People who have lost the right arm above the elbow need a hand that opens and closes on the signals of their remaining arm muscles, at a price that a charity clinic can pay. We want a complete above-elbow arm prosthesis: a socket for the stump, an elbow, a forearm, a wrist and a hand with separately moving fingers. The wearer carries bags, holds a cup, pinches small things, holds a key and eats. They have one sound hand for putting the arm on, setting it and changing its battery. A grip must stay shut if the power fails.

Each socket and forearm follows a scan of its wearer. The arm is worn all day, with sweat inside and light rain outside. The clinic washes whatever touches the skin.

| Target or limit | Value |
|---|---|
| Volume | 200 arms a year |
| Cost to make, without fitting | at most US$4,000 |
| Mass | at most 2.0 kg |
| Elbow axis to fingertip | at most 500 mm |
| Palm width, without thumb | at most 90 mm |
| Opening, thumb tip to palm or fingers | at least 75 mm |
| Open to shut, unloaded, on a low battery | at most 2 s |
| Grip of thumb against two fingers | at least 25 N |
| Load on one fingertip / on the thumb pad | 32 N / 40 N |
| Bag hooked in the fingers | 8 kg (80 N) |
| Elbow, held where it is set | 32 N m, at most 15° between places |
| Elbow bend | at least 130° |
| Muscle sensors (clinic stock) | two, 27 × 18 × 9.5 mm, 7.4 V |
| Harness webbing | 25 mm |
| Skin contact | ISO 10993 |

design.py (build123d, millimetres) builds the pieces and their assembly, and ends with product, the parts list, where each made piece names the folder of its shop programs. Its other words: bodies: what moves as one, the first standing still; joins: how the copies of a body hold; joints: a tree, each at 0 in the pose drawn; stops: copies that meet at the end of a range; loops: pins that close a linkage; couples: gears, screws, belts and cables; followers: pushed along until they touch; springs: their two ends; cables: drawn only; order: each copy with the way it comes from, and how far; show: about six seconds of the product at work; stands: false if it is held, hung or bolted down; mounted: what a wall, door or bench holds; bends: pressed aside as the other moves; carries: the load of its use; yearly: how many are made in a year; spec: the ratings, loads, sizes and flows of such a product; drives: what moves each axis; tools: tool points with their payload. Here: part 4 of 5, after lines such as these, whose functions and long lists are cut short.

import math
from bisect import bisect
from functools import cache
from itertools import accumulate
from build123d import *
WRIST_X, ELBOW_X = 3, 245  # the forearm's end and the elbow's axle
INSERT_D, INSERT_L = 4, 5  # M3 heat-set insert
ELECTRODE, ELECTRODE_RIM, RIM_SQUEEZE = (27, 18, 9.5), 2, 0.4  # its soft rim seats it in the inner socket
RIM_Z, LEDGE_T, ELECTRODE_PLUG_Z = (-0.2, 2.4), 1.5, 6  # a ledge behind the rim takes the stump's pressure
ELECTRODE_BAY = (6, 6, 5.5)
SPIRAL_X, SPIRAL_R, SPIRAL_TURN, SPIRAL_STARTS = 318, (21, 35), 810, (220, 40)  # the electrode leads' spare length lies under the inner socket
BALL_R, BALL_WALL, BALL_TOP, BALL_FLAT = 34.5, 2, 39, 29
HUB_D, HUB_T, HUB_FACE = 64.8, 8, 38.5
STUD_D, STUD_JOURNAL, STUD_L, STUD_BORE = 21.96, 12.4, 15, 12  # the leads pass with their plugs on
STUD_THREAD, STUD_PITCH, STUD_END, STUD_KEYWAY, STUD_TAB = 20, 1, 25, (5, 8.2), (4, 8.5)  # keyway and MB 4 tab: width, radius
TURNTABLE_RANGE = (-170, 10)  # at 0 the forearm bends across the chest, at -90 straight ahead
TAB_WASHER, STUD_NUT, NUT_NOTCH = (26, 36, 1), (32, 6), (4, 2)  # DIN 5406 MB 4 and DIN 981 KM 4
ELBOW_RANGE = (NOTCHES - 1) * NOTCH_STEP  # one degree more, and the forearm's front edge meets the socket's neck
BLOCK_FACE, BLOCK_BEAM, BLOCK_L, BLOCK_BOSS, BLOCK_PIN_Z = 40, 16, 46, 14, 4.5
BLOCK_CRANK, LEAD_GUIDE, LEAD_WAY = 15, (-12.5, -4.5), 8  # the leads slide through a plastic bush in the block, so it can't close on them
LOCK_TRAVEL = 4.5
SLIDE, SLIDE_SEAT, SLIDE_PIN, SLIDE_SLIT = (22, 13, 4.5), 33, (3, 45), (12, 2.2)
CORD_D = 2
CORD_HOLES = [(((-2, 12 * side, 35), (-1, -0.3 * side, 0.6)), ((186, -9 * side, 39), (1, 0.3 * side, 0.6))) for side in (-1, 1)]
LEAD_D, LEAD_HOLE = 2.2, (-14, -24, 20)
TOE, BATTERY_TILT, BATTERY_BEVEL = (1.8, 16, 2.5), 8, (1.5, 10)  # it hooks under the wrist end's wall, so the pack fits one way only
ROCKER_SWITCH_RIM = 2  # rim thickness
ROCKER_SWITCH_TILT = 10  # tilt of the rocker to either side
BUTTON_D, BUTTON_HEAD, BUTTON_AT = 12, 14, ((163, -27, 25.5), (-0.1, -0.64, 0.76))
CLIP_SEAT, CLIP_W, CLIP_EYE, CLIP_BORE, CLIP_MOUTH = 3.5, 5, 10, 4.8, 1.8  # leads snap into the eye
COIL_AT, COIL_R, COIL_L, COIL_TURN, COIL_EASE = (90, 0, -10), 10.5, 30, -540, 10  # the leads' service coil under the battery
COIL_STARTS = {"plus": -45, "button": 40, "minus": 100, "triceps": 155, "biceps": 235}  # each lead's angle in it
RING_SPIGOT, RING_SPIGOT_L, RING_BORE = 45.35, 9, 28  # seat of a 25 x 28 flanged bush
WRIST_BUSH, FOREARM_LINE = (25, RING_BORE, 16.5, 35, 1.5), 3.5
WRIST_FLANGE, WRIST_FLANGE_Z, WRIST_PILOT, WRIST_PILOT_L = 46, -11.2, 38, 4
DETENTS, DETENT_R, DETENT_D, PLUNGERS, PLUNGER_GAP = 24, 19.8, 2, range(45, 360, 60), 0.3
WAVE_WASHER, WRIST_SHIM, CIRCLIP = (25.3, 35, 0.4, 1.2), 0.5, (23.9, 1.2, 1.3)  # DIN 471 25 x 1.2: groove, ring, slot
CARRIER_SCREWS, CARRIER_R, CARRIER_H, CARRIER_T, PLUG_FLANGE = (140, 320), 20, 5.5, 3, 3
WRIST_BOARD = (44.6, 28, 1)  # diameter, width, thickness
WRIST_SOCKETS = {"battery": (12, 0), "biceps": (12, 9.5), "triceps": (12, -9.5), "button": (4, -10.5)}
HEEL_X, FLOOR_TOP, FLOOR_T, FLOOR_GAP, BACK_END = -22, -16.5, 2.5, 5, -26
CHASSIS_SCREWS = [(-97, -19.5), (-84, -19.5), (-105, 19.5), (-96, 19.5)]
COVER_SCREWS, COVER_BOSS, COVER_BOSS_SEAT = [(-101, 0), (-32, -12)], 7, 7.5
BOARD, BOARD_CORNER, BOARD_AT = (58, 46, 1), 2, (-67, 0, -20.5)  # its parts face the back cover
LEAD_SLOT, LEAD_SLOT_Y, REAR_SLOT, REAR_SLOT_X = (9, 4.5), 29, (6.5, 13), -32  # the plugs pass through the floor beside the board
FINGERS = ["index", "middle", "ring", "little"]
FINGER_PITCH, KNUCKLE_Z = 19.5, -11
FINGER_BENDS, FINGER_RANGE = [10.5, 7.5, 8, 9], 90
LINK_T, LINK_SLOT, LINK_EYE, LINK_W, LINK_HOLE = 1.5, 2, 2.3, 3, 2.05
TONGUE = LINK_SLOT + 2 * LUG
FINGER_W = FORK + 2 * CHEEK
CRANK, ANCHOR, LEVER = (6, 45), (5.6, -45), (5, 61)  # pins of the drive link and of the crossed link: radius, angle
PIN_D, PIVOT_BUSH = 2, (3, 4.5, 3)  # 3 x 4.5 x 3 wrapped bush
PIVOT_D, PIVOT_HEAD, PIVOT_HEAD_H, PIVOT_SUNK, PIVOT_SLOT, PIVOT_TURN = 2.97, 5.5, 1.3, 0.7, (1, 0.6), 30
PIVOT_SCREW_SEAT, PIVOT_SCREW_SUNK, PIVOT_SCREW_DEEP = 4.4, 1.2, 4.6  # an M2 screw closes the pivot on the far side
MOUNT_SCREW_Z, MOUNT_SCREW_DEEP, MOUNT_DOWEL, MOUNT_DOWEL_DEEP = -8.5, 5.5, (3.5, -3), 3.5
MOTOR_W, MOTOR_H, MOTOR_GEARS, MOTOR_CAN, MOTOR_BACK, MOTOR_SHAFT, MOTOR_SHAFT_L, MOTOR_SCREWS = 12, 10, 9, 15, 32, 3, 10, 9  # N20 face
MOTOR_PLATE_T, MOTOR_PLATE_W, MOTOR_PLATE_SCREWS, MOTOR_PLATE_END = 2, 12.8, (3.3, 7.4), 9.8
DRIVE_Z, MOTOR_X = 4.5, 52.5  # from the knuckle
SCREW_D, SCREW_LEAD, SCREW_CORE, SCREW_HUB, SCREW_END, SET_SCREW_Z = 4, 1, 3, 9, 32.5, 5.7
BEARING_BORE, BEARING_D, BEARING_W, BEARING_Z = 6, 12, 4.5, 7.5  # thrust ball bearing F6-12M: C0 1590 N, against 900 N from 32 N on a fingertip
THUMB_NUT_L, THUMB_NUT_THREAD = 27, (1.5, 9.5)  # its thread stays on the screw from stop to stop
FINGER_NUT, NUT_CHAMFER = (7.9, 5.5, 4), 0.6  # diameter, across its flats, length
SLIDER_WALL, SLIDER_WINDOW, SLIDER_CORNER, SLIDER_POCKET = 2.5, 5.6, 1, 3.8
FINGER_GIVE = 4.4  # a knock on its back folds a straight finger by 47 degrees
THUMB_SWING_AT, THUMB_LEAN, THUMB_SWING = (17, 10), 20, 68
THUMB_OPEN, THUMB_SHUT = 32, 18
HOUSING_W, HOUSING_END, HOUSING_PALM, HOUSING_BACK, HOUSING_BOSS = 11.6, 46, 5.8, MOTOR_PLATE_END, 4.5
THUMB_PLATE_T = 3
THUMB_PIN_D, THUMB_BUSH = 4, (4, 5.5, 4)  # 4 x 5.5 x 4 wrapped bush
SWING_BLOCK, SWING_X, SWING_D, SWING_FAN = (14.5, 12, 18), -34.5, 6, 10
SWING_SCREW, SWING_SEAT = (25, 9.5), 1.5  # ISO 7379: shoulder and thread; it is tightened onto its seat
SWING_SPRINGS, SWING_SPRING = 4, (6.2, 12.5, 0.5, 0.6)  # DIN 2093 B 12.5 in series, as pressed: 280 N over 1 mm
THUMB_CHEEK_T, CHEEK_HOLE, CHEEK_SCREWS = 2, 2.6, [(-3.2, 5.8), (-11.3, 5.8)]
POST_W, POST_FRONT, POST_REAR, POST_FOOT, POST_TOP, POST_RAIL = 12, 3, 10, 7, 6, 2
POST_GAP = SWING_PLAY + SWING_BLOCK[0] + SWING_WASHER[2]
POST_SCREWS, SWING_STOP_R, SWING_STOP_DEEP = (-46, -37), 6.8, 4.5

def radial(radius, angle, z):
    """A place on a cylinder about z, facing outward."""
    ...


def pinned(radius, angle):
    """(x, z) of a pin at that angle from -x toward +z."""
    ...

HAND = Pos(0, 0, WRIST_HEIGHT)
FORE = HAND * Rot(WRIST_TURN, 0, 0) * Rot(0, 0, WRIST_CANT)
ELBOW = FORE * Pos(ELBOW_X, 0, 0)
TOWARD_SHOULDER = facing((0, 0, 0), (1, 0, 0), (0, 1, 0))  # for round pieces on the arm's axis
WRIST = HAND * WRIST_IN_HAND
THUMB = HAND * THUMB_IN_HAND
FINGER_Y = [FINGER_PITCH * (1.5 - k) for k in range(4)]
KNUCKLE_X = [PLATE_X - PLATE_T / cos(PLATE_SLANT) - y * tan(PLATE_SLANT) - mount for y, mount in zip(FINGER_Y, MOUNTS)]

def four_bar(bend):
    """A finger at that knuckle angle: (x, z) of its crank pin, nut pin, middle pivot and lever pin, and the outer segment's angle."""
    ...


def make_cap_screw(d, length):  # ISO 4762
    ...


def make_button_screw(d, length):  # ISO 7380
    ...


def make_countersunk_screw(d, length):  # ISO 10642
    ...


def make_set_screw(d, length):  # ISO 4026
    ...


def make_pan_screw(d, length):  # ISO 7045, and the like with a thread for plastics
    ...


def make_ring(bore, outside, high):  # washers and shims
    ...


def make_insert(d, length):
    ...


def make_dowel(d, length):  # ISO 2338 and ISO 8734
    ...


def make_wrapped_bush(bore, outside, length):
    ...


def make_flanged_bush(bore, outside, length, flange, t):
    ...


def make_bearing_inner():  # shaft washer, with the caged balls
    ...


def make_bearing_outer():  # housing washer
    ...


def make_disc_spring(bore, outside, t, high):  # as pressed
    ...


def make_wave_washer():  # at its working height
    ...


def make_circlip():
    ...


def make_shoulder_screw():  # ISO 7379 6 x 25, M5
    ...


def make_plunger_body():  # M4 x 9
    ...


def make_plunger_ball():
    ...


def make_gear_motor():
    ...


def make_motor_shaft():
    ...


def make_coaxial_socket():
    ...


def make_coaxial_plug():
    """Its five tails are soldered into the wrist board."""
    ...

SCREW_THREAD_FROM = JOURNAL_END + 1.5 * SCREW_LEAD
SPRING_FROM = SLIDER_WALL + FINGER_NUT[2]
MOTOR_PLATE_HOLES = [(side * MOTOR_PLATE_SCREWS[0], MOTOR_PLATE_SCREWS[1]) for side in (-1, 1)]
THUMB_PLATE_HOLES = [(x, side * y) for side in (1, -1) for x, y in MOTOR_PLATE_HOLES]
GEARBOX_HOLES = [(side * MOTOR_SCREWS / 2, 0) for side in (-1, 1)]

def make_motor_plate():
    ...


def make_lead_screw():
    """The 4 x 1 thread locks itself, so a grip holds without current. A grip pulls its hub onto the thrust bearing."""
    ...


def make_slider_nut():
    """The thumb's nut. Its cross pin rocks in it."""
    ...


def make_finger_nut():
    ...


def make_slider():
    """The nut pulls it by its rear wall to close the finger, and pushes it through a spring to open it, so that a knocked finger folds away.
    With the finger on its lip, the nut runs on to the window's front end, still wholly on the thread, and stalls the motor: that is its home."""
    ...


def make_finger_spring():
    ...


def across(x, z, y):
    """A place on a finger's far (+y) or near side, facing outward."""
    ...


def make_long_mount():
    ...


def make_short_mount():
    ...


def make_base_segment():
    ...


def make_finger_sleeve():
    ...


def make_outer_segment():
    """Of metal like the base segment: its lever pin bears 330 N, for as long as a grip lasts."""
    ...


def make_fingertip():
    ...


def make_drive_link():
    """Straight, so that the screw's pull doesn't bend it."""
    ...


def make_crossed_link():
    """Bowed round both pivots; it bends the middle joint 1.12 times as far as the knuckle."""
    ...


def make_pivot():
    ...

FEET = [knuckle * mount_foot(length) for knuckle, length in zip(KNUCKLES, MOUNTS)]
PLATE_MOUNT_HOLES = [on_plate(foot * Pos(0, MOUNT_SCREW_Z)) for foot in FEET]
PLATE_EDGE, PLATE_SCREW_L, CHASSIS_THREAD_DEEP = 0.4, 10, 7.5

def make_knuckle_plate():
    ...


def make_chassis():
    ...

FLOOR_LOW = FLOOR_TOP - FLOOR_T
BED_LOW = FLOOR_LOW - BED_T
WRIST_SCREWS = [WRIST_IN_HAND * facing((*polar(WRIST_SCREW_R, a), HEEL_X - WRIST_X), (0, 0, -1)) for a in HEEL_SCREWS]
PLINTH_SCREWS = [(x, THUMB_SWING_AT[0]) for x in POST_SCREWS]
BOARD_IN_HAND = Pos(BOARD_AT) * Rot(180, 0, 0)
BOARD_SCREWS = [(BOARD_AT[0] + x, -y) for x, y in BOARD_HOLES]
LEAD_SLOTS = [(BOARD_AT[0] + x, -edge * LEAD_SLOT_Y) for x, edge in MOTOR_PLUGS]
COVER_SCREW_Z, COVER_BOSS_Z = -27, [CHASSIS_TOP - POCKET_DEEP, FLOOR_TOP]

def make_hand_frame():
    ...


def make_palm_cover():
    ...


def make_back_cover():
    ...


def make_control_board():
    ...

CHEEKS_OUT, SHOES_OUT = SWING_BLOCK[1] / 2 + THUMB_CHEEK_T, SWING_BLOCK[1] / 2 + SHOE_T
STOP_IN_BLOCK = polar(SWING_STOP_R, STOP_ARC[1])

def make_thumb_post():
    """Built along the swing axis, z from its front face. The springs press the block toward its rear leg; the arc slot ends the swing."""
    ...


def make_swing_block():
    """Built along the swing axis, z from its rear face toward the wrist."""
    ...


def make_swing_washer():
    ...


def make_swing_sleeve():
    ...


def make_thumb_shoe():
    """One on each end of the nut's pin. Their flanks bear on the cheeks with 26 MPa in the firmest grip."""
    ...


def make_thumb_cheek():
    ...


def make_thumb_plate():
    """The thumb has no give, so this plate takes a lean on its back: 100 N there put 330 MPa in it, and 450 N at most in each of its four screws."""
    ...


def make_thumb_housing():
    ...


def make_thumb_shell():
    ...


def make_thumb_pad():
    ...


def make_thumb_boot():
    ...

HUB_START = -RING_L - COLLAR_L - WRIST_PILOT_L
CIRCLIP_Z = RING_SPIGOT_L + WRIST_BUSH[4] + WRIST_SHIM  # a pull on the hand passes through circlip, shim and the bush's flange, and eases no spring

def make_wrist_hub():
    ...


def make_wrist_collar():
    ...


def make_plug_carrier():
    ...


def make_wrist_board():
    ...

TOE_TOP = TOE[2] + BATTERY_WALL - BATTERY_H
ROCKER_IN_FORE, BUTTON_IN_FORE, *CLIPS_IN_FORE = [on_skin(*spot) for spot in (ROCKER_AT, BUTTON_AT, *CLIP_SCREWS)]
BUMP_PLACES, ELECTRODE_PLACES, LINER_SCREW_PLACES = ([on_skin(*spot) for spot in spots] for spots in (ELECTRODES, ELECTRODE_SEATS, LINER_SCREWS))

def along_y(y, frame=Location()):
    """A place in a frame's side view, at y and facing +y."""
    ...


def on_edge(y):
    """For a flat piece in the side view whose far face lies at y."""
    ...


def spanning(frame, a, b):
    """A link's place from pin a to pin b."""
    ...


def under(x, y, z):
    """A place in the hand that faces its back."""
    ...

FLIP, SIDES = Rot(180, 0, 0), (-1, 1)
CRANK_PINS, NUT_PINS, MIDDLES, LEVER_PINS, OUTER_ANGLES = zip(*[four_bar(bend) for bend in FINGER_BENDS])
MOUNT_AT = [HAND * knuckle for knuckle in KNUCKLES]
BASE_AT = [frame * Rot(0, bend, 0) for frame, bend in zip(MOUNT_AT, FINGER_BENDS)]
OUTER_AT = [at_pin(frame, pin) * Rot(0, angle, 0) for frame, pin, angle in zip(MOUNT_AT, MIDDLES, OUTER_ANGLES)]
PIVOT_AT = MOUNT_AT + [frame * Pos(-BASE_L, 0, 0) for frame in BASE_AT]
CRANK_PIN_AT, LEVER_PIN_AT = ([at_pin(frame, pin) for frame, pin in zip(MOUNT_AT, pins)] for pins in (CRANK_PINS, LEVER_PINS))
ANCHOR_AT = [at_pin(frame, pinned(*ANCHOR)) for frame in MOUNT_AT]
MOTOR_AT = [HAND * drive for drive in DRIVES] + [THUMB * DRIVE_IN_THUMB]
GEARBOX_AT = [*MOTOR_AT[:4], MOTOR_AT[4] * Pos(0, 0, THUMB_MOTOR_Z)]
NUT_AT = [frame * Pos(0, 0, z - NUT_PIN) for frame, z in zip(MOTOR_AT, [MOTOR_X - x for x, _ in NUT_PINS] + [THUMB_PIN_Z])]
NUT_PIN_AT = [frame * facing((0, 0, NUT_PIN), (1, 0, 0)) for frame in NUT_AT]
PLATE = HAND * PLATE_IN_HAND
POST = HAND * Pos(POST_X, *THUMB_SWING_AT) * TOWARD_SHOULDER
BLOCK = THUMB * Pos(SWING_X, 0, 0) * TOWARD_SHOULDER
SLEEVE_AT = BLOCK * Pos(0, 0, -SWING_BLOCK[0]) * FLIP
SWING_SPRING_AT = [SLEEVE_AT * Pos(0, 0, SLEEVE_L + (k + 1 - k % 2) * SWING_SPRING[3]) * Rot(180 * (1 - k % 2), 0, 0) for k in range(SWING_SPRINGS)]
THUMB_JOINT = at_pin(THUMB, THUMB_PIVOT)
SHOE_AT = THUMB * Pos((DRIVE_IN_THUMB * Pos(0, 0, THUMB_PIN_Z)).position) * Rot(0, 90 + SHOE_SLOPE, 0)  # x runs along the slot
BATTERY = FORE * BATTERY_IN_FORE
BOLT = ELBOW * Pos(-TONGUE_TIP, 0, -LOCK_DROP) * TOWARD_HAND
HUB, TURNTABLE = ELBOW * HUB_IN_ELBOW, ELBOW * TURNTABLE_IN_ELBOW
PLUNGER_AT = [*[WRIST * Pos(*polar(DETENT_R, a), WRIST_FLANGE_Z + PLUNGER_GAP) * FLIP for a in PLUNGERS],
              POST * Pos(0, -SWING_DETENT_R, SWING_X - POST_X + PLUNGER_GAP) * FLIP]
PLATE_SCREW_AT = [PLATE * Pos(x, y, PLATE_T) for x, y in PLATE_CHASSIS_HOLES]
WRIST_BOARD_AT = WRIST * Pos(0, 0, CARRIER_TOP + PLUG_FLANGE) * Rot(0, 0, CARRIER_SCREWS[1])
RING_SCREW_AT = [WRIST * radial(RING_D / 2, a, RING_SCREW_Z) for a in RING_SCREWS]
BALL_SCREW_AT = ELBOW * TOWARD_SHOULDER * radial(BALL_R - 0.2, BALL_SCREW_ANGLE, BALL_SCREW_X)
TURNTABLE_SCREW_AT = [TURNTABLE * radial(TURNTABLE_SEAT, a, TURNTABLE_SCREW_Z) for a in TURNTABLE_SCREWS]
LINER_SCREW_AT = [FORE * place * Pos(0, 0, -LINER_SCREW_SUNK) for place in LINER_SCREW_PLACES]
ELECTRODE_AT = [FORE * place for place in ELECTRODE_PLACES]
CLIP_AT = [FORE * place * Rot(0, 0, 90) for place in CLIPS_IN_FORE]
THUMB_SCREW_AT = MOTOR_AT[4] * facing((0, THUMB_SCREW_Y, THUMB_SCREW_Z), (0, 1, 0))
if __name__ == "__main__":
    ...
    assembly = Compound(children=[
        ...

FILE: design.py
        WRIST * Pos(0, 0, RING_SPIGOT_L) * make_flanged_bush(*WRIST_BUSH),  # Wrist bush-1
        *[place * make_plunger_body() for place in PLUNGER_AT],  # Plunger
        *[place * make_plunger_ball() for place in PLUNGER_AT],  # Plunger ball
        WRIST * make_plug_carrier(),  # Plug carrier-1
        WRIST_BOARD_AT * make_wrist_board(),  # Wrist board-1
        *[WRIST_BOARD_AT * Pos(side * CARRIER_R, 0, WRIST_BOARD[2]) * make_cap_screw(2, 18) for side in SIDES],  # Carrier screw
        WRIST * make_coaxial_plug(),  # Coaxial plug-1
        WRIST * make_coaxial_socket(),  # Coaxial socket-1
        WRIST * make_wrist_hub(),  # Wrist hub-1
        WRIST * make_wrist_collar(),  # Wrist collar-1
        WRIST * Pos(0, 0, WRIST_FLANGE_Z) * make_wave_washer(),  # Wrist spring-1
        WRIST * Pos(0, 0, CIRCLIP_Z - WRIST_SHIM) * make_ring(25, 35, WRIST_SHIM),  # Wrist shim-1
        WRIST * Pos(0, 0, CIRCLIP_Z) * make_circlip(),  # Wrist circlip-1
        *[HAND * place * make_countersunk_screw(3, 10) for place in WRIST_SCREWS],  # Heel screw
        HAND * make_hand_frame(),  # Hand frame-1
        HAND * make_palm_cover(),  # Palm cover-1
        HAND * make_back_cover(),  # Back cover-1
        *[under(x, y, z) * make_insert(3, INSERT_L) for (x, y), z in zip(COVER_SCREWS, COVER_BOSS_Z)],  # Cover insert
        under(*COVER_SCREWS[0], COVER_SCREW_Z) * make_countersunk_screw(3, 25),  # Front cover screw-1
        under(*COVER_SCREWS[1], COVER_SCREW_Z) * make_countersunk_screw(3, 16),  # Rear cover screw-1
        HAND * BOARD_IN_HAND * make_control_board(),  # Control board-1
        *[under(x, y, BOARD_AT[2]) * make_insert(2, 3) for x, y in BOARD_SCREWS],  # Board insert
        *[under(x, y, BOARD_AT[2] - BOARD[2]) * make_pan_screw(2, 4) for x, y in BOARD_SCREWS],  # Board screw
        HAND * make_chassis(),  # Chassis-1
        *[under(x, y, BED_LOW) * make_countersunk_screw(3, 10) for x, y in CHASSIS_SCREWS],  # Floor screw
        *[under(x, y, FLOOR_LOW) * make_countersunk_screw(3, 12) for x, y in PLINTH_SCREWS],  # Post screw
        PLATE * make_knuckle_plate(),  # Knuckle plate-1
        *[place * make_countersunk_screw(3, PLATE_SCREW_L) for place in PLATE_SCREW_AT],  # Knuckle plate screw
        *[place * make_gear_motor() for place in GEARBOX_AT],  # Gear motor
        *[place * make_motor_shaft() for place in GEARBOX_AT],  # Motor shaft
        *[place * make_motor_plate() for place in MOTOR_AT[:4]],  # Motor plate
        *[place * Pos(x, y, MOTOR_PLATE_T) * make_cap_screw(1.6, 4) for place in MOTOR_AT[:4] for x, y in GEARBOX_HOLES],  # Motor screw
        *[place * Pos(x, y) * FLIP * make_cap_screw(2, 6) for place in MOTOR_AT[:4] for x, y in MOTOR_PLATE_HOLES],  # Drive screw
        GEARBOX_AT[4] * make_thumb_plate(),  # Thumb plate-1
        *[GEARBOX_AT[4] * Pos(x, y, THUMB_PLATE_T) * make_cap_screw(1.6, 5) for x, y in GEARBOX_HOLES],  # Thumb motor screw
        *[GEARBOX_AT[4] * Pos(x, y) * FLIP * make_cap_screw(2, 8) for x, y in THUMB_PLATE_HOLES],  # Thumb drive screw
        *[place * make_lead_screw() for place in MOTOR_AT],  # Lead screw
        *[place * radial(4, 90, SET_SCREW_Z) * make_set_screw(2, 3) for place in MOTOR_AT],  # Set screw
        *[place * Pos(0, 0, BEARING_Z) * make_bearing_inner() for place in MOTOR_AT],  # Bearing inner ring
        *[place * Pos(0, 0, BEARING_Z) * make_bearing_outer() for place in MOTOR_AT],  # Bearing outer ring
        *[place * Pos(0, 0, SLIDER_WALL) * make_finger_nut() for place in NUT_AT[:4]],  # Finger nut
        *[place * Pos(0, 0, SPRING_FROM) * make_finger_spring() for place in NUT_AT[:4]],  # Finger spring
        *[place * make_slider() for place in NUT_AT[:4]],  # Slider
        NUT_AT[4] * make_slider_nut(),  # Slider nut-1
        *[place * Pos(0, 0, -3) * make_dowel(PIN_D, 6) for place in NUT_PIN_AT[:4]],  # Nut pin
        *[place * make_long_mount() for place in MOUNT_AT[:2]],  # Long mount
        *[place * make_short_mount() for place in MOUNT_AT[2:]],  # Short mount
        *[HAND * foot * Pos(*MOUNT_DOWEL, -MOUNT_DOWEL_DEEP) * make_dowel(PIN_D, 6) for foot in FEET],  # Mount dowel
        *[PLATE * Pos(x, y) * FLIP * make_cap_screw(3, 8) for x, y in PLATE_MOUNT_HOLES],  # Mount screw
        *[place * make_base_segment() for place in BASE_AT],  # Base segment
        *[place * make_finger_sleeve() for place in BASE_AT],  # Finger sleeve
        *[place * make_outer_segment() for place in OUTER_AT],  # Outer segment
        *[place * make_fingertip() for place in OUTER_AT],  # Fingertip
        *[spanning(*ends) * make_drive_link() for ends in zip(MOUNT_AT, CRANK_PINS, NUT_PINS)],  # Drive link
        *[spanning(place, pinned(*ANCHOR), pin) * make_crossed_link() for place, pin in zip(MOUNT_AT, LEVER_PINS)],  # Crossed link
        *[along_y(-TONGUE / 2, place) * make_dowel(PIN_D, TONGUE) for place in CRANK_PIN_AT + LEVER_PIN_AT],  # Link pin
        *[along_y(1 - FINGER_W / 2, place) * make_dowel(PIN_D, 12) for place in ANCHOR_AT],  # Anchor pin
        *[along_y(y, place) * make_wrapped_bush(*PIVOT_BUSH) for place in BASE_AT + OUTER_AT for y in (-TONGUE / 2, LINK_SLOT / 2)],  # Pivot bush
        *[place * across(0, 0, PIVOT_SUNK - FINGER_W / 2) * Rot(0, 0, PIVOT_TURN) * make_pivot() for place in PIVOT_AT],  # Pivot
        *[along_y(FINGER_W / 2 - PIVOT_SCREW_SUNK, place) * make_pan_screw(2, 4) for place in PIVOT_AT],  # Pivot screw
        POST * make_thumb_post(),  # Thumb post-1
        BLOCK * make_swing_block(),  # Swing block-1
        BLOCK * make_swing_washer(),  # Swing washer-1
        SLEEVE_AT * make_swing_sleeve(),  # Swing sleeve-1
        POST * Pos(0, 0, POST_FRONT + POST_GAP + SWING_SEAT) * FLIP * make_shoulder_screw(),  # Swing screw-1
        *[place * make_disc_spring(*SWING_SPRING) for place in SWING_SPRING_AT],  # Swing spring
        BLOCK * Pos(*STOP_IN_BLOCK, SWING_STOP_DEEP - SWING_BLOCK[0] - 8) * make_dowel(PIN_D, 8),  # Swing stop-1
        *[THUMB * on_edge(y) * make_thumb_cheek() for y in (-SWING_BLOCK[1] / 2, CHEEKS_OUT)],  # Thumb cheek
        *[THUMB * across(SWING_X + x, z, side * CHEEKS_OUT) * make_button_screw(2.5, 6) for side in SIDES for x, z in CHEEK_SCREWS],  # Cheek screw
        along_y(-CHEEKS_OUT, THUMB_JOINT) * make_dowel(THUMB_PIN_D, 2 * CHEEKS_OUT),  # Thumb pivot-1
        *[along_y(y, THUMB_JOINT) * make_wrapped_bush(*THUMB_BUSH) for y in (-HOUSING_W / 2, HOUSING_W / 2 - THUMB_BUSH[2])],  # Thumb bush
        NUT_PIN_AT[4] * Pos(0, 0, -SHOES_OUT) * make_dowel(THUMB_PIN_D, 2 * SHOES_OUT),  # Thumb nut pin-1
        *[SHOE_AT * on_edge(y) * make_thumb_shoe() for y in (-SWING_BLOCK[1] / 2, SHOES_OUT)],  # Thumb shoe
        MOTOR_AT[4] * make_thumb_housing(),  # Thumb housing-1
        THUMB * make_thumb_shell(),  # Thumb shell-1
        THUMB_SCREW_AT * make_countersunk_screw(3, 8),  # Thumb screw-1
        THUMB * make_thumb_pad(),  # Thumb pad-1
        THUMB * make_thumb_boot(),  # Thumb boot-1
    ])

# ================================================================ Product
def spot(place, *offset):
    return [round(v, 3) for v in (place * Pos(*offset or (0, 0, 0))).position]


def way(place, x=0, y=0, z=0):
    return [round(v, 12) + 0 for v in (place * Pos(x, y, z)).position - place.position]


def copies(name, *numbers):
    return [f"{name}-{k}" for k in numbers]


def each(name, count):
    return copies(name, *range(1, count + 1))


def one(*names):
    return [f"{name}-1" for name in names]


def nth(k, name, per=1):
    """The copies of a piece in the k-th finger or drive."""
    return copies(name, *range(per * k + 1, per * k + per + 1))


def put(names, place, travel, x=0, y=0, z=0):
    return {"put": [names] if isinstance(names, str) else names, "from": way(place, *Vector(x, y, z).normalized()), "travel": travel}


def lead_in(names, place, *moves):
    return {"put": [names] if isinstance(names, str) else names, "path": [way(place, *move) for move in moves]}


def group(name, first, *steps):
    return {"group": name, "steps": [{"put": [first] if isinstance(first, str) else first}, *steps]}


def joint(name, kind, on, moves, place, axis, span=None, **more):
    return {"name": name, "type": kind, "on": on, "moves": moves, "at": spot(place), "axis": way(place, *axis), **({"range": list(span)} if span else {}), **more}


def thread(male, d, pitch, z0, z1, x=0):
    return {"male": male, "d": d, "pitch": pitch, "from": [x, 0, z0], "to": [x, 0, z1]}


def made(material, finish, *names, **more):
    return {name: {"folder": name.lower().replace(" ", "_"), "material": material, "finish": finish, **more} for name in names}


def unit(name, material, finish, grams, **more):
    return {"bought": name, "material": material, "finish": finish, "grams": grams, **more}


X, Y, Z = (1, 0, 0), (0, 1, 0), (0, 0, 1)
SKIN, GLOSS, MATT = "#e9b488 paint", "#0d0d10 paint", "#24272d plastic"
STAINLESS, HARD_STRIP, ALLOY = "stainless steel 304", "stainless spring steel 301", "aluminium 6061-T6"
MOTOR = "micro metal gear motor N20, high-power winding, 6 V, 1.6 A at stall, 100:1 gearbox, with Hall encoder"
PLUNGER, SWITCH = "ball plunger M4 x 9, slot, steel, strong spring, 12 to 22 N", "rectangular rocker switch 21 x 15, cut-out 19.2 x 13, 1-pole, 10 A"
SENSOR = "active myoelectric electrode 27 x 18 x 9.5, 50 Hz, 7.4 V, with gain dial, lead socket and silicone sealing rim"
BEARING = "miniature thrust ball bearing F6-12M, 6 x 12 x 4.5, grooved washers, C0 1590 N"
STANDARD = {
    "ISO4762 M1.6x4": ["Motor screw"], "ISO4762 M1.6x5": ["Thumb motor screw"], "ISO4762 M2x6": ["Drive screw"], "ISO4762 M2x8": ["Thumb drive screw"],
    "ISO4762 M2x18": ["Carrier screw"], "ISO4762 M3x8": ["Mount screw"],
    "ISO7380 M2.5x6": ["Ball screw", "Cheek screw"], "ISO7380 M3x5": ["Liner screw"], "ISO7380 M3x8": ["Ring screw"], "ISO7380 M3x10": ["Turntable screw"], "ISO7380 M6x16": ["Axle screw"],
    "ISO10642 M3x8": ["Thumb screw"], "ISO10642 M3x10": ["Floor screw", "Heel screw", "Knuckle plate screw"], "ISO10642 M3x12": ["Post screw"],
    "ISO10642 M3x16": ["Rear cover screw"], "ISO10642 M3x25": ["Front cover screw"], "ISO10642 M4x16": ["Bar screw"], "ISO10642 M5x16": ["Sector screw"],
    "ISO7045 M6x8": ["Front screw"], "TAPPING 2.2x9.5": ["Clip screw"],
    "ISO4026 M2x3": ["Set screw"], "ISO4026 M3x4": ["Rod screw"], "ISO7045 M2x4": ["Pivot screw", "Board screw"],
    "INSERT M3x5": ["Cover insert"], "INSERT M3x3": ["Liner insert"], "INSERT M2x3": ["Board insert"],
    "ISO2338 2x6": ["Mount dowel"], "ISO2338 2x8": ["Bolt pin"], "ISO2338 4x10": ["Bar dowel"],
}
BRIGHT_SCREWS = ["Front screw", "Ball screw", "Turntable screw", "Liner screw", "Ring screw", "Axle screw", "Bar screw", "Clip screw"]
HARD_DOWELS = {"Nut pin": (2, 6), "Link pin": (2, 8), "Swing stop": (2, 8), "Anchor pin": (2, 12), "Thumb nut pin": (4, 18), "Slide pin": SLIDE_PIN,
               "Turntable stop": (4, 10), "Thumb pivot": (4, 16)}
BUSH = "mild steel strip with sintered bronze and PTFE lining", "tin-plated steel"
PIECES = {
    **made("PA12", SKIN, "Outer socket", "Elbow ball", "Forearm", "Lock slide"),
    **made("PA12", "#dcd6e0 paint", "Inner socket"),
    **made("PA12", GLOSS, "Hand frame", "Back cover", "Thumb shell", "Battery cap"),
    **made(ALLOY, GLOSS, "Long mount", "Short mount", "Base segment", "Outer segment"),
    **made("PA12", "#1d2026 paint", "Palm cover", "Battery case"),
    **made("PA12", "white plastic", "Plug carrier", "Lead clip"),
    **made("silicone", "#22252a rubber", "Fingertip", "Finger sleeve", "Thumb pad", "Thumb boot"),
    **made("acetal (POM)", MATT, "Wrist collar"),
    **made("phenolic laminate", "brown plastic", "Friction washer", "Swing washer"),
    **made(ALLOY, "aluminium", "Turntable", "Lock block", "Lamination ring", "Wrist ring", "Wrist hub", "Chassis", "Knuckle plate", "Thumb post", "Swing block", "Thumb housing"),
    **made("aluminium 7075-T6", "aluminium", "Elbow hub", threads=[thread(True, STUD_THREAD, STUD_PITCH, STUD_L, STUD_END)]),
    **made(STAINLESS, "stainless steel", "Side bar", "Thrust washer", "Lock spring"),
    **made("spring steel", "blackened steel", "Finger spring"),
    **made(HARD_STRIP, "stainless steel", "Drive link", "Thumb cheek", "Motor plate", "Thumb plate"),
    **made(HARD_STRIP, "blackened steel", "Crossed link"),
    **made("stainless steel 303", "stainless steel", "Axle", "Swing sleeve"),
    **made("stainless steel 303", "blackened steel", "Slider"),
    **made("stainless steel 303", "stainless steel", "Lead screw", threads=[thread(True, SCREW_D, SCREW_LEAD, SCREW_THREAD_FROM, SCREW_END)]),
    **made("phosphor bronze", "bronze", "Slider nut", threads=[thread(False, SCREW_D, SCREW_LEAD, *THUMB_NUT_THREAD)]),
    **made("phosphor bronze", "bronze", "Thumb shoe"),
    **made("phosphor bronze", "bronze", "Finger nut", threads=[thread(False, SCREW_D, SCREW_LEAD, 0, FINGER_NUT[2])]),
    **made("alloy steel 42CrMo4", "nickel", "Pivot"),
    **made("alloy steel 42CrMo4", "zinc steel", "Lock sector"),
    **made("alloy steel 42CrMo4", "blackened steel", "Lock bolt"),
    **made("aluminium 7075-T6", "aluminium", "Lock rod"),
    **made("FR4", "green", "Control board", "Wrist board"),
    **{name: {"bought": size, **({"finish": "stainless steel"} if name in BRIGHT_SCREWS else {})} for size, names in STANDARD.items() for name in names},
    **{name: unit(f"hardened dowel pin {d} m6 x {length}, steel, ISO 8734", "hardened steel", "steel", round(0.0062 * d * d * length, 2)) for name, (d, length) in HARD_DOWELS.items()},
    "Gear motor": unit(MOTOR, "steel", "zinc steel", 10, threads=[thread(False, 1.6, 0.35, 0, -1.5, side * MOTOR_SCREWS / 2) for side in SIDES]),
    "Motor shaft": unit(MOTOR, "steel", "steel", 1.5),
    "Bearing inner ring": unit(BEARING, "bearing steel 100Cr6", "ground steel", 1.35),
    "Bearing outer ring": unit(BEARING, "bearing steel 100Cr6", "ground steel", 0.85),
    "Pivot bush": unit("wrapped composite bush 3 x 4.5 x 3", *BUSH, 0.2),
    "Thumb bush": unit("wrapped composite bush 4 x 5.5 x 4", *BUSH, 0.3),
    "Sector bush": unit("wrapped composite bush 10 x 12 x 8", *BUSH, 2),
    "Turntable bush": unit("wrapped composite bush 22 x 25 x 10", *BUSH, 8.2),
    "Lead bush": unit("flanged plain bush 6 x 8 x 17, flange 12, plastic", "acetal (POM)", "dark grey plastic", 0.6),
    "Elbow bush": unit("flanged plain bush 10 x 12 x 7, flange 18, plastic", "acetal (POM)", "dark grey plastic", 0.6),
    "Wrist bush": unit("flanged plain bush 25 x 28 x 16.5, flange 35, plastic", "acetal (POM)", "dark grey plastic", 3.7),
    "Front spacer": unit("spacer sleeve 6.2 x 12 x 2, stainless steel", "stainless steel", "stainless steel", 1.3),
    "Axle spacer": unit("spacer sleeve 6.2 x 11 x 4, stainless steel", "stainless steel", "stainless steel", 2),
    "Disc spring": unit("disc spring DIN 2093 C 40, 40 x 20.4 x 1, pressed from 2.3 to 1.4, 1000 N", "spring steel 51CrV4", "blackened steel", 7.3),
    "Tab washer": unit("tab washer DIN 5406 MB 4, 20 x 36 x 1", "mild steel", "zinc steel", 3.5),
    "Stud nut": unit("slotted lock nut DIN 981 KM 4, M20x1, 32 x 6", "steel C45", "zinc steel", 19, threads=[thread(False, STUD_THREAD, STUD_PITCH, 0, STUD_NUT[1])]),
    "Wrist spring": unit("wave spring washer 25 x 35 x 0.4, for 25 mm shaft, 60 N", "spring steel", "blackened steel", 1.4, flexible=True),
    "Wrist shim": unit("shim ring 25 x 35 x 0.5, steel, DIN 988", "steel", "steel", 1.8),
    "Wrist circlip": unit("shaft circlip DIN 471 25 x 1.2, groove 23.9 x 1.3", "spring steel", "blackened steel", 1.8),
    "Plunger": unit(PLUNGER, "mild steel", "blackened steel", 0.67, threads=[thread(True, 4, 0.7, -9, 0)]),
    "Plunger ball": unit(PLUNGER, "hardened steel", "steel", 0.06),
    "Swing screw": unit("shoulder screw 6 x 25, M5, ISO 7379, 12.9", "alloy steel 12.9", "blackened steel", 9.3, threads=[thread(True, 5, 0.8, -2.4, -SWING_SCREW[1])]),
    "Swing spring": unit("disc spring DIN 2093 B 12.5, 12.5 x 6.2 x 0.5, pressed from 0.85 to 0.6, 280 N", "spring steel 51CrV4", "blackened steel", 0.36, flexible=True),
    "Electrode": unit(SENSOR, "ABS", "grey plastic", 4.5),
    "Electrode rim": unit(SENSOR, "silicone", "grey rubber", 0.6),
    "Cell": unit("lithium polymer pouch cell 803450, 3.7 V, 1500 mAh, 5 C, in a protected 2S pack", "foil pouch, lithium polymer", "silver foil", 28),
    "Gauge module": unit("2S protection, balancing and charge gauge module with thermistor, sealed button and light pipes, 7.4 V, cuts off at 5.5 A", "FR4", "black plastic", 3),
    "Pack contact": unit("spring-pin connector 2-pole 6 A, flat half", "PA6", "black plastic", 0.8),
    "Cradle contact": unit("spring-pin connector 2-pole 6 A, sprung half", "PA6", "black plastic", 0.9),
    "Power switch": unit(SWITCH, "pa66", "black plastic", 2.8),
    "Rocker": unit(SWITCH, "pa66", "#3c3f45 plastic", 0.9),
    "Mode button": unit("sealed push button M12, momentary, 1-pole, 2 A", "PA6", "black plastic", 4, threads=[thread(True, BUTTON_D, 0.75, 0, -9)]),
    "Button nut": unit("thin panel nut M12x0.75, hexagon 14, 2 thick, brass", "brass", "nickel", 1.1, threads=[thread(False, BUTTON_D, 0.75, 0, 2)]),
    "Coaxial plug": unit("coaxial wrist plug, slip ring of 5 poles, 6 A", "PA6", "black plastic", 6),
    "Coaxial socket": unit("coaxial wrist socket, slip ring of 5 poles, 6 A", "PA6", "black plastic", 7),
}

DIGITS = [*FINGERS, "thumb"]
DETENT_HOSTS = dict(enumerate([("forearm", "Wrist hub-1")] * len(PLUNGERS) + [("hand", "Swing block-1")], 1))  # what carries each plunger, and what it presses on
MOUNT_COPIES = each("Long mount", 2) + each("Short mount", 2)
PLATE_COPIES = each("Motor plate", 4) + one("Thumb plate")
MOTOR_SCREW_COPIES = [nth(k, "Motor screw", 2) for k in range(4)] + [each("Thumb motor screw", 2)]
DRIVE_SCREW_COPIES = [nth(k, "Drive screw", 2) for k in range(4)] + [each("Thumb drive screw", 4)]


def stator(k):
    return [*nth(k, "Gear motor"), PLATE_COPIES[k], *MOTOR_SCREW_COPIES[k], *DRIVE_SCREW_COPIES[k], *nth(k, "Bearing outer ring")]


BODIES = {
    "socket": one("Outer socket", "Inner socket", "Turntable", "Turntable bush") + each("Electrode", 2) + each("Electrode rim", 2) + each("Turntable screw", 3)
    + each("Liner insert", 3) + each("Liner screw", 3),
    "elbow": one("Elbow hub", "Turntable stop", "Friction washer", "Thrust washer", "Disc spring", "Tab washer", "Stud nut", "Lock sector", "Sector bush", "Elbow ball",
                 "Front screw", "Front spacer", "Ball screw") + each("Sector screw", 2) + each("Elbow bush", 2),
    "forearm": one("Forearm", "Axle", "Lock block", "Lead bush", "Lock spring", "Power switch", "Mode button", "Button nut", "Battery case", "Battery cap", "Gauge module",
                   "Pack contact", "Cradle contact", "Lamination ring", "Wrist ring", "Wrist bush", "Plug carrier", "Coaxial plug", "Wrist board")
    + [copy for name in ("Axle screw", "Axle spacer", "Side bar", "Bar dowel", "Bar screw", "Lead clip", "Clip screw", "Cell", "Carrier screw") for copy in each(name, 2)]
    + each("Ring screw", 3) + each("Plunger", len(PLUNGERS)),
    "rocker": one("Rocker"),
    "bolt": one("Lock bolt", "Lock rod", "Bolt pin", "Slide pin", "Rod screw", "Lock slide"),
    **{f"detent {k}": copies("Plunger ball", k) for k in DETENT_HOSTS},
    "hand": one("Hand frame", "Palm cover", "Back cover", "Front cover screw", "Rear cover screw", "Control board", "Chassis", "Knuckle plate",
                "Wrist hub", "Wrist collar", "Wrist spring", "Wrist shim", "Wrist circlip", "Coaxial socket", "Thumb post", "Swing screw", "Swing sleeve", "Swing washer", "Thumb boot")
    + each("Swing spring", SWING_SPRINGS) + copies("Plunger", len(PLUNGER_AT))
    + each("Cover insert", 2) + each("Post screw", 2) + each("Knuckle plate screw", 3) + MOUNT_COPIES + [copy for k in range(4) for copy in stator(k)]
    + [copy for name in ("Heel screw", "Floor screw", "Board insert", "Board screw", "Mount dowel", "Mount screw", "Anchor pin", "Pivot", "Pivot screw") for copy in each(name, 4)],
    "swing": one("Swing block", "Swing stop", "Thumb pivot") + each("Thumb cheek", 2) + each("Cheek screw", 4),
    "thumb": one("Thumb housing", "Thumb shell", "Thumb screw", "Thumb pad") + each("Thumb bush", 2) + stator(4),
    "thumb shoes": one("Thumb nut pin") + each("Thumb shoe", 2),
}
JOINTS = [
    joint("turntable", "hinge", "socket", "elbow", HUB, Z, TURNTABLE_RANGE, holds_by=one("Friction washer", "Turntable")),  # 8 N m, set by the stud nut
    joint("elbow", "hinge", "elbow", "forearm", ELBOW, Y, (0, ELBOW_RANGE), after={"lock": LOCK_TRAVEL}, holds_by=one("Lock bolt", "Lock sector")),
    joint("power", "hinge", "forearm", "rocker", FORE * ROCKER_IN_FORE * Pos(0, 0, ROCKER_SWITCH_RIM / 2), Y, (0, 2 * ROCKER_SWITCH_TILT)),
    joint("lock", "slide", "forearm", "bolt", BOLT, Z, (0, LOCK_TRAVEL)),
    joint("wrist", "hinge", "forearm", "hand", WRIST, Z, holds_by=one("Wrist spring", "Wrist ring")),  # 2.2 N m, of which the six detents give 1.9
    *[joint(f"detent {k}", "slide", host, f"detent {k}", PLUNGER_AT[k - 1] * FLIP, Z, (0, 0.8)) for k, (host, _) in DETENT_HOSTS.items()],
    # 0.7 N m with its detent; the push that shifts the thumb puts 1.15 N m at most on the wrist
    joint("thumb swing", "hinge", "hand", "swing", BLOCK * FLIP, Z, (-THUMB_LEAN, THUMB_SWING - THUMB_LEAN), holds_by=one("Swing washer", "Swing block")),
    joint("thumb", "hinge", "swing", "thumb", THUMB_JOINT, (0, -1, 0), (-THUMB_OPEN, THUMB_SHUT)),
    joint("thumb shoes", "slide", "swing", "thumb shoes", SHOE_AT, X),
]
LOOPS = [{"between": ["thumb shoes", "thumb nut"], "at": spot(SHOE_AT), "axis": way(THUMB, *Y)}]
COUPLES = []
# Screws that turn with a joint or shake are set in medium threadlocker: pivot, set, swing, cheek, rod and axle screws, and the plungers.
# Lead screws, sliders, thrust bearings, the thumb's shoes and their pin, detents and the lock's bolt are greased.
# Bushes are sold oversize and are drawn at the size of their seats
JOINS = [
    *[[copy, "Inner socket-1", "press"] for copy in each("Electrode rim", 2) + each("Liner insert", 3)],
    *[[copy, "Hand frame-1", "press"] for copy in each("Board insert", 4)],
    *[[f"{a}-1", f"{b}-1", "press"] for a, b in [
        ("Turntable bush", "Turntable"), ("Turntable stop", "Elbow hub"), ("Sector bush", "Lock sector"), ("Wrist bush", "Wrist ring"),
        ("Wrist collar", "Wrist hub"), ("Swing stop", "Swing block"), ("Bolt pin", "Lock rod"), ("Lead bush", "Lock block")]],
    *[[f"{a}-{k}", b, "press"] for a, b in [("Elbow bush", "Elbow ball-1"), ("Bar dowel", "Lock block-1"), ("Cover insert", "Palm cover-1"), ("Thumb bush", "Thumb housing-1")] for k in (1, 2)],
    *[["Thumb pivot-1", copy, "press"] for copy in each("Thumb cheek", 2)],
    *[[f"{a}-1", f"{b}-1", "glue"] for a, b in [
        ("Battery cap", "Battery case"), ("Gauge module", "Battery cap"), ("Cell", "Battery case"), ("Pack contact", "Battery case"), ("Cradle contact", "Forearm"),
        ("Turntable", "Outer socket"), ("Lamination ring", "Forearm"), ("Lock slide", "Slide pin"), ("Coaxial plug", "Plug carrier"), ("Coaxial socket", "Wrist hub")]],
    ["Cell-2", "Cell-1", "glue"], ["Battery cap-1", "Forearm-1", "snap"], ["Power switch-1", "Forearm-1", "snap"], ["Wrist circlip-1", "Wrist hub-1", "snap"],
    ["Thumb boot-1", "Palm cover-1", "press"],  # its skirt is squeezed in a collar that cover and frame form together, and its bead catches under it
    ["Thumb pad-1", "Thumb shell-1", "overmould"], *[["Thumb nut pin-1", copy, "press"] for copy in each("Thumb shoe", 2)],
]
for k, digit in enumerate(DIGITS):
    carrier, nut = ("thumb", one("Slider nut")) if digit == "thumb" else ("hand", nth(k, "Finger nut"))
    BODIES[f"{digit} screw"] = [*nth(k, "Motor shaft"), *nth(k, "Lead screw"), *nth(k, "Set screw"), *nth(k, "Bearing inner ring")]
    BODIES[f"{digit} nut"] = nut
    JOINTS += [joint(f"{digit} screw", "hinge", carrier, f"{digit} screw", MOTOR_AT[k], Z), joint(f"{digit} nut", "slide", carrier, f"{digit} nut", NUT_AT[k], Z)]
    COUPLES += [{"follows": f"{digit} screw", "drive": f"{digit} nut", "ratio": -360 / SCREW_LEAD, "between": nth(k, "Lead screw") + nut[:1]}]
for k, finger in enumerate(FINGERS):
    base, outer = f"Base segment-{k + 1}", f"Outer segment-{k + 1}"
    straight = round(four_bar(FINGER_BENDS[k])[1][0] - four_bar(0)[1][0], 2)  # the nut's place when the finger is straight
    BODIES[f"{finger} base"] = [base, *nth(k, "Finger sleeve"), *nth(k, "Link pin"), *nth(k, "Pivot bush", 2), *nth(k + 4, "Pivot"), *nth(k + 4, "Pivot screw")]
    BODIES[f"{finger} outer"] = [outer, *nth(k, "Fingertip"), *nth(k + 4, "Link pin"), *nth(k + 4, "Pivot bush", 2)]
    BODIES[f"{finger} drive link"], BODIES[f"{finger} crossed link"] = nth(k, "Drive link"), nth(k, "Crossed link")
    BODIES[f"{finger} slider"] = [*nth(k, "Slider"), *nth(k, "Nut pin"), *nth(k, "Finger spring")]
    JOINTS += [joint(finger, "hinge", "hand", f"{finger} base", MOUNT_AT[k], Y, (-FINGER_BENDS[k], FINGER_RANGE - FINGER_BENDS[k]), after={f"{finger} give": 0}),
               joint(f"{finger} middle joint", "hinge", f"{finger} base", f"{finger} outer", OUTER_AT[k], Y),
               joint(f"{finger} crank", "hinge", f"{finger} base", f"{finger} drive link", CRANK_PIN_AT[k], Y),
               joint(f"{finger} anchor", "hinge", "hand", f"{finger} crossed link", ANCHOR_AT[k], Y),
               joint(f"{finger} give", "slide", f"{finger} nut", f"{finger} slider", NUT_AT[k] * FLIP, Z, (0, FINGER_GIVE), after={f"{finger} nut": straight})]
    LOOPS += [{"between": [f"{finger} crossed link", f"{finger} outer"], "at": spot(LEVER_PIN_AT[k]), "axis": list(Y)},
              {"between": [f"{finger} drive link", f"{finger} slider"], "at": spot(NUT_PIN_AT[k]), "axis": list(Y)}]
    JOINS += [[*nth(k, "Finger sleeve"), base, "press"], [*nth(k, "Fingertip"), outer, "overmould"], [*nth(k, "Nut pin"), *nth(k, "Slider"), "press"]]
    JOINS += [[copy, MOUNT_COPIES[k], "press"] for copy in nth(k, "Mount dowel") + nth(k, "Anchor pin")]
    JOINS += [[copy, segment, "press"] for segment, n in ((base, k), (outer, k + 4)) for copy in nth(n, "Link pin") + nth(n, "Pivot bush", 2)]


def drive_steps(k):
    """Builds a drive aside, then pushes it into its housing from behind."""
    at, name = MOTOR_AT[k], f"{DIGITS[k]} drive"
    slider = [group(f"{finger} slider", nth(k, "Slider"), put(nth(k, "Finger spring"), at, 16, z=-1), put(nth(k, "Finger nut"), at, 10, y=1)) for finger in FINGERS[k:k + 1]]
    return [*slider,
            group(name, nth(k, "Gear motor") + nth(k, "Motor shaft"), put(PLATE_COPIES[k], at, 12, z=1), put(MOTOR_SCREW_COPIES[k], at, 12, z=1),
                  put(nth(k, "Lead screw"), at, 10, z=1), put(nth(k, "Set screw"), at, 5, y=1),
                  put(nth(k, "Bearing inner ring") + nth(k, "Bearing outer ring"), at, 27, z=1), put(f"@{DIGITS[k]} slider" if slider else "Slider nut-1", at, 19, z=1)),
            put(f"@{name}", at, 50, z=-1), put(DRIVE_SCREW_COPIES[k], at, 40, z=-1)]


def finger_steps(k):
    """Builds a finger aside, screws it to the knuckle plate, and pins it to its drive."""
    name, base, outer, mount_at = FINGERS[k], BASE_AT[k], OUTER_AT[k], MOUNT_AT[k]

    def bushes(n):
        return [put(copy, mount_at, 5, y=side) for copy, side in zip(nth(n, "Pivot bush", 2), SIDES)]

    def pivot(n):
        return [put(nth(n, "Pivot"), mount_at, 16, y=-1), put(nth(n, "Pivot screw"), mount_at, 6, y=1)]

    return [
        group(f"{name} tip", nth(k, "Outer segment"), put(nth(k, "Fingertip"), outer, 30, x=-1, z=0.4),  # pressed round it in the mould
              *bushes(k + 4), put(nth(k, "Crossed link"), outer, 15, x=1, z=1), put(nth(k + 4, "Link pin"), outer, 10, y=1)),
        group(f"{name} mount", MOUNT_COPIES[k], put(nth(k, "Mount dowel"), HAND * FEET[k], 7, z=1)),
        group(f"{name} finger", nth(k, "Base segment"), {"put": nth(k, "Finger sleeve"), "along": f"Base segment-{k + 1}"}, *bushes(k),
              put(nth(k, "Drive link"), base, 10, z=1), put(nth(k, "Link pin"), base, 10, y=1), put(f"@{name} tip", base, 40, x=-1, z=0.2), *pivot(k + 4),
              put(f"@{name} mount", mount_at, 25, x=1), *pivot(k), put(nth(k, "Anchor pin"), base, 14, y=1)),
        lead_in(f"@{name} finger", PLATE, (0, 0, 4), (0, 40, 0)), put(nth(k, "Mount screw"), PLATE, 10, z=-1),
        *drive_steps(k), put(nth(k, "Nut pin"), mount_at, 12, y=1)]


def both_sides(name, place, travel):
    return [put(copy, place, travel, y=side) for copy, side in zip(each(name, 2), SIDES)]


def outward(name, places, travel):
    return [put(f"{name}-{k}", place, travel, z=1) for k, place in enumerate(places, 1)]


ORDER = [
    group("fingers", "Chassis-1", put("Knuckle plate-1", PLATE, 10, z=1), put(each("Knuckle plate screw", 3), PLATE, 12, z=1),
          *[step for k in (3, 2, 1, 0) for step in finger_steps(k)]),
    group("thumb cover", "Thumb shell-1", {"put": ["Thumb pad-1"], "in_place": "poured"}),  # pressed onto it in the mould
    group("thumb", "Thumb housing-1", *both_sides("Thumb bush", THUMB, 6), *drive_steps(4), put("@thumb cover", MOTOR_AT[4], 65, z=-1), put("Thumb screw-1", THUMB_SCREW_AT, 10, z=1)),
    group("shoe", "Thumb nut pin-1", put("Thumb shoe-2", THUMB, 5, y=1)),
    group("thumb base", "Thumb post-1", put("Swing washer-1", HAND, 20, z=1), put("Swing block-1", HAND, 25, z=1), put("Swing stop-1", HAND, 10, x=-1),
          *[put(copy, HAND, 8, x=-1) for copy in one("Swing sleeve") + each("Swing spring", SWING_SPRINGS)], put("Swing screw-1", HAND, 38, x=-1),
          put(nth(len(PLUNGERS), "Plunger") + nth(len(PLUNGERS), "Plunger ball"), HAND, 14, x=1), *both_sides("Thumb cheek", THUMB, 12), put(copies("Cheek screw", 1, 2), THUMB, 8, y=-1), put(copies("Cheek screw", 3, 4), THUMB, 8, y=1),
          put("@thumb", THUMB, 40, x=-1, z=1), put("Thumb pivot-1", THUMB, 18, y=1), put("@shoe", THUMB, 20, y=1), put("Thumb shoe-1", THUMB, 5, y=-1)),
    group("palm", "Palm cover-1", put(each("Cover insert", 2), HAND, 8, z=-1)),
    group("hub", "Wrist hub-1", put("Wrist collar-1", WRIST, 15, z=-1), put("Coaxial socket-1", WRIST, 26, z=-1)),
    group("ring", "Wrist ring-1", *[put(nth(k, "Plunger") + nth(k, "Plunger ball"), WRIST, 24, z=1) for k in range(len(PLUNGERS))], put("Wrist bush-1", WRIST, 18, z=1)),
    group("plug", "Plug carrier-1", put("Coaxial plug-1", WRIST, 35, z=1), put("Wrist board-1", WRIST, 8, z=1)),
    group("hand", "Hand frame-1", put(each("Board insert", 4), HAND, 6, z=-1), put("@hub", HAND, 10, x=1), lead_in(each("Heel screw", 4), HAND, (-12, 0, 0), (0, -5, 0), (-25, 0, 0), (0, 0, 45)),
          lead_in("@fingers", HAND, (-34, 0, 0), (0, 0, 50)), put(each("Floor screw", 4), HAND, 15, z=-1), put("@palm", HAND, 50, z=1),
          lead_in("@thumb base", HAND, (0, 0, 3), (-0.6, 0, 15), (-11.4, 0, 0), (0, 12, 45)), put(each("Post screw", 2), HAND, 15, z=-1),
          {"put": ["Thumb boot-1"], "along": "Thumb shell-1"},
          put("Control board-1", HAND, 15, z=-1), put(each("Board screw", 4), HAND, 10, z=-1), put("Back cover-1", HAND, 15, z=-1),
          put(one("Front cover screw", "Rear cover screw"), HAND, 28, z=-1),
          put("Wrist spring-1", WRIST, 28, z=1), put("@ring", WRIST, 28, z=1), *[put(copy, WRIST, 8, z=1) for copy in one("Wrist shim", "Wrist circlip")],
          put("@plug", WRIST, 30, z=1), put(each("Carrier screw", 2), WRIST, 20, z=1)),
    group("turntable", "Turntable-1", put("Turntable bush-1", HUB, 13, z=-1)),
    group("elbow", "Elbow hub-1", put("Turntable stop-1", HUB, 8, z=1), put("Lock sector-1", HUB, 10, z=-1), put(each("Sector screw", 2), HUB, 18, z=1),
          put("Sector bush-1", ELBOW, 10, y=1), put("Elbow ball-1", HUB, 75, z=-1), put("Front spacer-1", ELBOW, 6, z=1), put("Front screw-1", ELBOW, 12, z=1), put("Ball screw-1", BALL_SCREW_AT, 8, z=1),
          *both_sides("Elbow bush", ELBOW, 8), put("Axle-1", ELBOW, 65, y=1), put("Friction washer-1", HUB, 25, z=1), put("@turntable", HUB, 25, z=1),
          *[put(copy, HUB, 14, z=1) for copy in one("Thrust washer", "Disc spring", "Tab washer", "Stud nut")]),
    group("bolt", "Lock bolt-1", put("Lock rod-1", BOLT, 10, z=1), put("Bolt pin-1", BOLT, 10, x=1), put("Lock spring-1", BOLT, 65, z=1)),
    group("lock", "Lock block-1", put("Lead bush-1", ELBOW, 18, x=1), *both_sides("Bar dowel", ELBOW, 10), *both_sides("Side bar", ELBOW, 5), put("@bolt", ELBOW, 75, x=1)),
    group("battery cap", "Battery cap-1", lead_in("Gauge module-1", BATTERY, (0, 0, -3), (-15, 0, 0))),
    group("battery", "Battery case-1", *[put(copy, BATTERY, 75, x=1) for copy in each("Cell", 2)], put("Pack contact-1", BATTERY, 8, z=-1),
          put("@battery cap", BATTERY, 8, x=1)),
    group("forearm", "Forearm-1", put("Lamination ring-1", WRIST, 20, z=-1), put("Cradle contact-1", BATTERY, 35, z=1), put(one("Power switch", "Rocker"), FORE * ROCKER_IN_FORE, 22, z=1),
          put("Mode button-1", FORE * BUTTON_IN_FORE, 20, z=1), lead_in("Button nut-1", FORE, way(BUTTON_IN_FORE, z=-28), (110, 0, 0)),
          *[lead_in(f"Lead clip-{k}", FORE, way(place, z=-14), (150, 0, 0)) for k, place in enumerate(CLIPS_IN_FORE, 1)], *outward("Clip screw", CLIP_AT, 12),
          put("@lock", FORE, 130, x=1), *both_sides("Bar screw", FORE, 18), put("Slide pin-1", FORE, 48, z=1), put("Rod screw-1", FORE, 140, x=-1), put("Lock slide-1", FORE, 8, z=1)),
    group("liner", "Inner socket-1", *outward("Liner insert", LINER_SCREW_AT, 6)),
    {"put": ["Outer socket-1"]}, put("@elbow", FORE, 30, x=-1), *outward("Turntable screw", TURNTABLE_SCREW_AT, 12),
    put("@liner", FORE, 280, x=1, y=0.12, z=0.24), *outward("Liner screw", LINER_SCREW_AT, 8),
    *[lead_in([f"Electrode-{k}", f"Electrode rim-{k}"], FORE, way(place, z=-35), (230, 25, 55)) for k, place in enumerate(ELECTRODE_PLACES, 1)],
    put("@forearm", FORE, 55, x=-1), *both_sides("Axle spacer", FORE, 10), *both_sides("Axle screw", FORE, 18),
    put("@hand", WRIST, 28, z=-1), *outward("Ring screw", RING_SCREW_AT, 10),
    {**lead_in("@battery", BATTERY, (TOE[0] - 0.1, 0, 0), (0, 0, 30)), "turn": {"at": spot(BATTERY, 0, 0, TOE_TOP), "axis": way(BATTERY, y=-1), "angle": BATTERY_TILT}},
]


def cable(d, finish, *stations):
    """Each station: body, frame, point and heading in that frame."""
    return {"d": d, "finish": finish, "through": [[on, spot(place, *at), way(place, *Vector(heading).normalized())] for on, place, at, heading in stations]}


def wound(on, frame, radii, length, start, turn):
    """Stations of a lead that is wound about the frame's z, one at each eighth of a turn."""
    count, spread = abs(turn) // 45, radii[1] - radii[0]
    return [(on, frame * Rot(0, 0, start + turn * k / count), (r, 0, length * k / count), (spread, r * math.radians(turn), length))
            for k in range(count + 1) for r in [radii[0] + spread * k / count]]


def to_wrist(socket, pole, start, *before):
    """The last stretch of a lead in the forearm: round the service coil to its keyed socket on the wrist board.
    The coil lets the hand be drawn off by 100 mm and more, so that fingers reach the plugs."""
    x, y = WRIST_SOCKETS[socket]
    axis, radii = FORE * Pos(COIL_AT) * TOWARD_SHOULDER, (COIL_R, COIL_R)
    into, _ = wound("forearm", axis * Pos(0, 0, COIL_EASE), radii, -COIL_EASE, start + 45, -45)
    _, out = wound("forearm", axis * Pos(0, 0, -COIL_L), radii, -COIL_EASE, start + COIL_TURN, -45)
    return [*before, into, *wound("forearm", axis, radii, -COIL_L, start, COIL_TURN), out, ("forearm", WRIST_BOARD_AT, (x, y + pole, WRIST_BOARD[2]), SINK)]


def to_motor_socket(k):
    """Down through the floor beside the board, and into a socket on its edge. The leads are plugged in while the back cover is off."""
    x, y = LEAD_SLOTS[k]
    side = math.copysign(1, y)
    return [("hand", HAND, (x, y - side * 3.6, LEAD_Z), (0, side, 0)), ("hand", HAND, (x, y, FLOOR_LOW + 0.8), SINK), ("hand", HAND, (x, side * BOARD[1] / 2, PLUG_Z), (0, -side, 0))]


def to_rear_socket(y, start):
    """From the wrist's slip ring, through heel and floor to the board's rear edge."""
    return [("hand", HAND, (HEEL, start, 0), BACK), ("hand", HAND, (HEEL_X - 1, start, 0), BACK), ("hand", HAND, (REAR_SLOT_X + 1, (y + start) / 2, -9), SINK),
            ("hand", HAND, (REAR_SLOT_X + 1, y, FLOOR_TOP + 0.5), SINK), ("hand", HAND, (BOARD_AT[0] + BOARD[0] / 2, y, PLUG_Z), BACK)]


def electrode_lead(k):
    """Plugged at both ends. It slides in the lock block's guide as the elbow bends; the loop before its clip takes up the difference.
    The spiral pays out as the inner socket is drawn, until that is clear of the outer one and the plug can be pulled."""
    side, electrode, hole_way = (1, -1)[k], ELECTRODE_AT[k], Vector(LEAD_HOLE).normalized()
    pair = side * LEAD_D * 0.53
    hole_at = [hole_way * r + Vector(0.8, 0, 0.6) * pair for r in (BALL_R - 5, BALL_R)]
    down_the_wall = [[("socket", FORE, (330, 41, 10), (-1, -0.4, -0.9))], [("socket", FORE, (350, -43, 16), (-1, 0, -0.2)), ("socket", FORE, (329, -38, 12), (-1, 0.6, 0.3))]][k]
    muscle, middle = ("biceps", "triceps")[k], FORE * Pos(SPIRAL_X, 0, 0) * TOWARD_SHOULDER
    spiral = wound("socket", middle, SPIRAL_R[::-1], 0, SPIRAL_STARTS[k] + SPIRAL_TURN, -SPIRAL_TURN)
    return cable(LEAD_D, "black rubber", *[("socket", electrode, (x - ELECTRODE[0] / 2, 0, ELECTRODE_PLUG_Z), BACK) for x in (ELECTRODE_BAY[0], 0)], *down_the_wall, *spiral,
                 ("socket", middle * Rot(0, 0, SPIRAL_STARTS[k] - 45), (8.5, 0, -1), BACK), ("elbow", HUB, (0, pair, STUD_END - 1), SINK), ("elbow", HUB, (0, pair, 2 - HUB_T), SINK),
                 ("elbow", ELBOW, (23, -9.5, pair + 1), (-0.1, -1, 0.25)), ("elbow", ELBOW, (6, -15.5, 11 + pair), (-1, -0.1, 0.2)),
                 *[("elbow", ELBOW, tuple(at), tuple(hole_way)) for at in hole_at],
                 ("elbow", ELBOW, (-27, -26, 24.5 + pair), (-1, 0.4, -0.3)), ("forearm", ELBOW, (-33.5 - pair, -16, 8), (0, 0.35, -1)),
                 *[("forearm", ELBOW, (x, LEAD_GUIDE[0] + pair, LEAD_GUIDE[1]), BACK) for x in (-BLOCK_FACE - 3, 2 - BLOCK_FACE - BLOCK_BEAM)],
                 *to_wrist(muscle, 0, COIL_STARTS[muscle], ("forearm", FORE, (179 + pair, -10, 7), (0, 0.4, 1)), ("forearm", FORE, (182 + pair, 3, 20), Y),
                           *[("forearm", CLIP_AT[0], (x, -pair, -CLIP_SEAT - CLIP_EYE), X) for x in (-2, 2)],
                           ("forearm", FORE, (180 + pair, 23, -4), (-0.5, -0.1, -1)), ("forearm", FORE, (160 + pair, 6, -27 - pair), (-0.7, -1, -0.1)),
                           ("forearm", FORE, (138, -14, -22 - 1.2 * pair), BACK), ("forearm", FORE, (114, -4 + 4 * side, -20 - pair), (-1, 0.2 + 0.3 * side, 0.1))))


def elbow_cord(side):
    (ball, ball_way), (arm, arm_way) = CORD_HOLES[side > 0]
    return cable(CORD_D, "#ece6d8 plastic", *[("elbow", ELBOW, tuple(Vector(ball) - Vector(ball_way).normalized() * deep), ball_way) for deep in (10, 3)],
                 ("elbow", ELBOW, (-32, 0, 38 + side * CORD_D * 0.6), (-1, -side * 0.4, 0)),
                 *[("forearm", FORE, tuple(Vector(arm) - Vector(arm_way).normalized() * deep), tuple(-Vector(arm_way))) for deep in (3, 10)])


def button_lead(side):
    pair = side * BUTTON_LEAD_D * 0.6
    return cable(BUTTON_LEAD_D, "grey plastic", *to_wrist("button", pair, COIL_STARTS["button"] - 8 * side, ("forearm", BUTTON_AT_REST, (2.5 * side, 0, -17), SINK), ("forearm", FORE, (145, -12, 8 - pair), BACK),
                 *[("forearm", CLIP_AT[1], (x, pair, -CLIP_SEAT - CLIP_EYE), X) for x in (-3, 3)], ("forearm", FORE, (126 - pair, 15, 7), SINK),
                 ("forearm", FORE, (112, 2 + pair, 1), (-1, -0.3, 0))))

def finger_lead(k):
    """It lies in a bow under the motors, which gives its plug room to be drawn."""
    start = Vector(KNUCKLE_X[k] + MOTOR_X + MOTOR_GEARS + MOTOR_CAN + 2.5, FINGER_Y[k], KNUCKLE_Z + DRIVE_Z - MOTOR_H / 2)
    under, bow = Vector(start.X, start.Y, LEAD_Z), Vector(*LEAD_BOWS[k], LEAD_Z)
    out = (bow - under).normalized()
    return cable(RIBBON_T, "grey plastic", ("hand", HAND, tuple(start), SINK), ("hand", HAND, tuple(under + out * 3.3), tuple(out)),
                 ("hand", HAND, tuple(bow), tuple(Vector(*LEAD_SLOTS[k], LEAD_Z) - under)), *to_motor_socket(k))


BACK, SINK = (-1, 0, 0), (0, 0, -1)
POWER_D, BUTTON_LEAD_D, SIGNAL_D = 1.7, 1, 1.6  # 20 AWG and 28 AWG silicone wire, three-core signal lead
RIBBON_T = 0.9
LEAD_Z, PLUG_Z, LEAD_BOWS = FLOOR_TOP + 1.8, BOARD_AT[2] - BOARD[2] - 1.3, [(-69, 19), (-57.5, 17.5), (-65, -13), (-53, -17)]
ROCKER_AT_REST, BUTTON_AT_REST, HEEL = FORE * ROCKER_IN_FORE, FORE * BUTTON_IN_FORE, WRIST_X + HUB_START
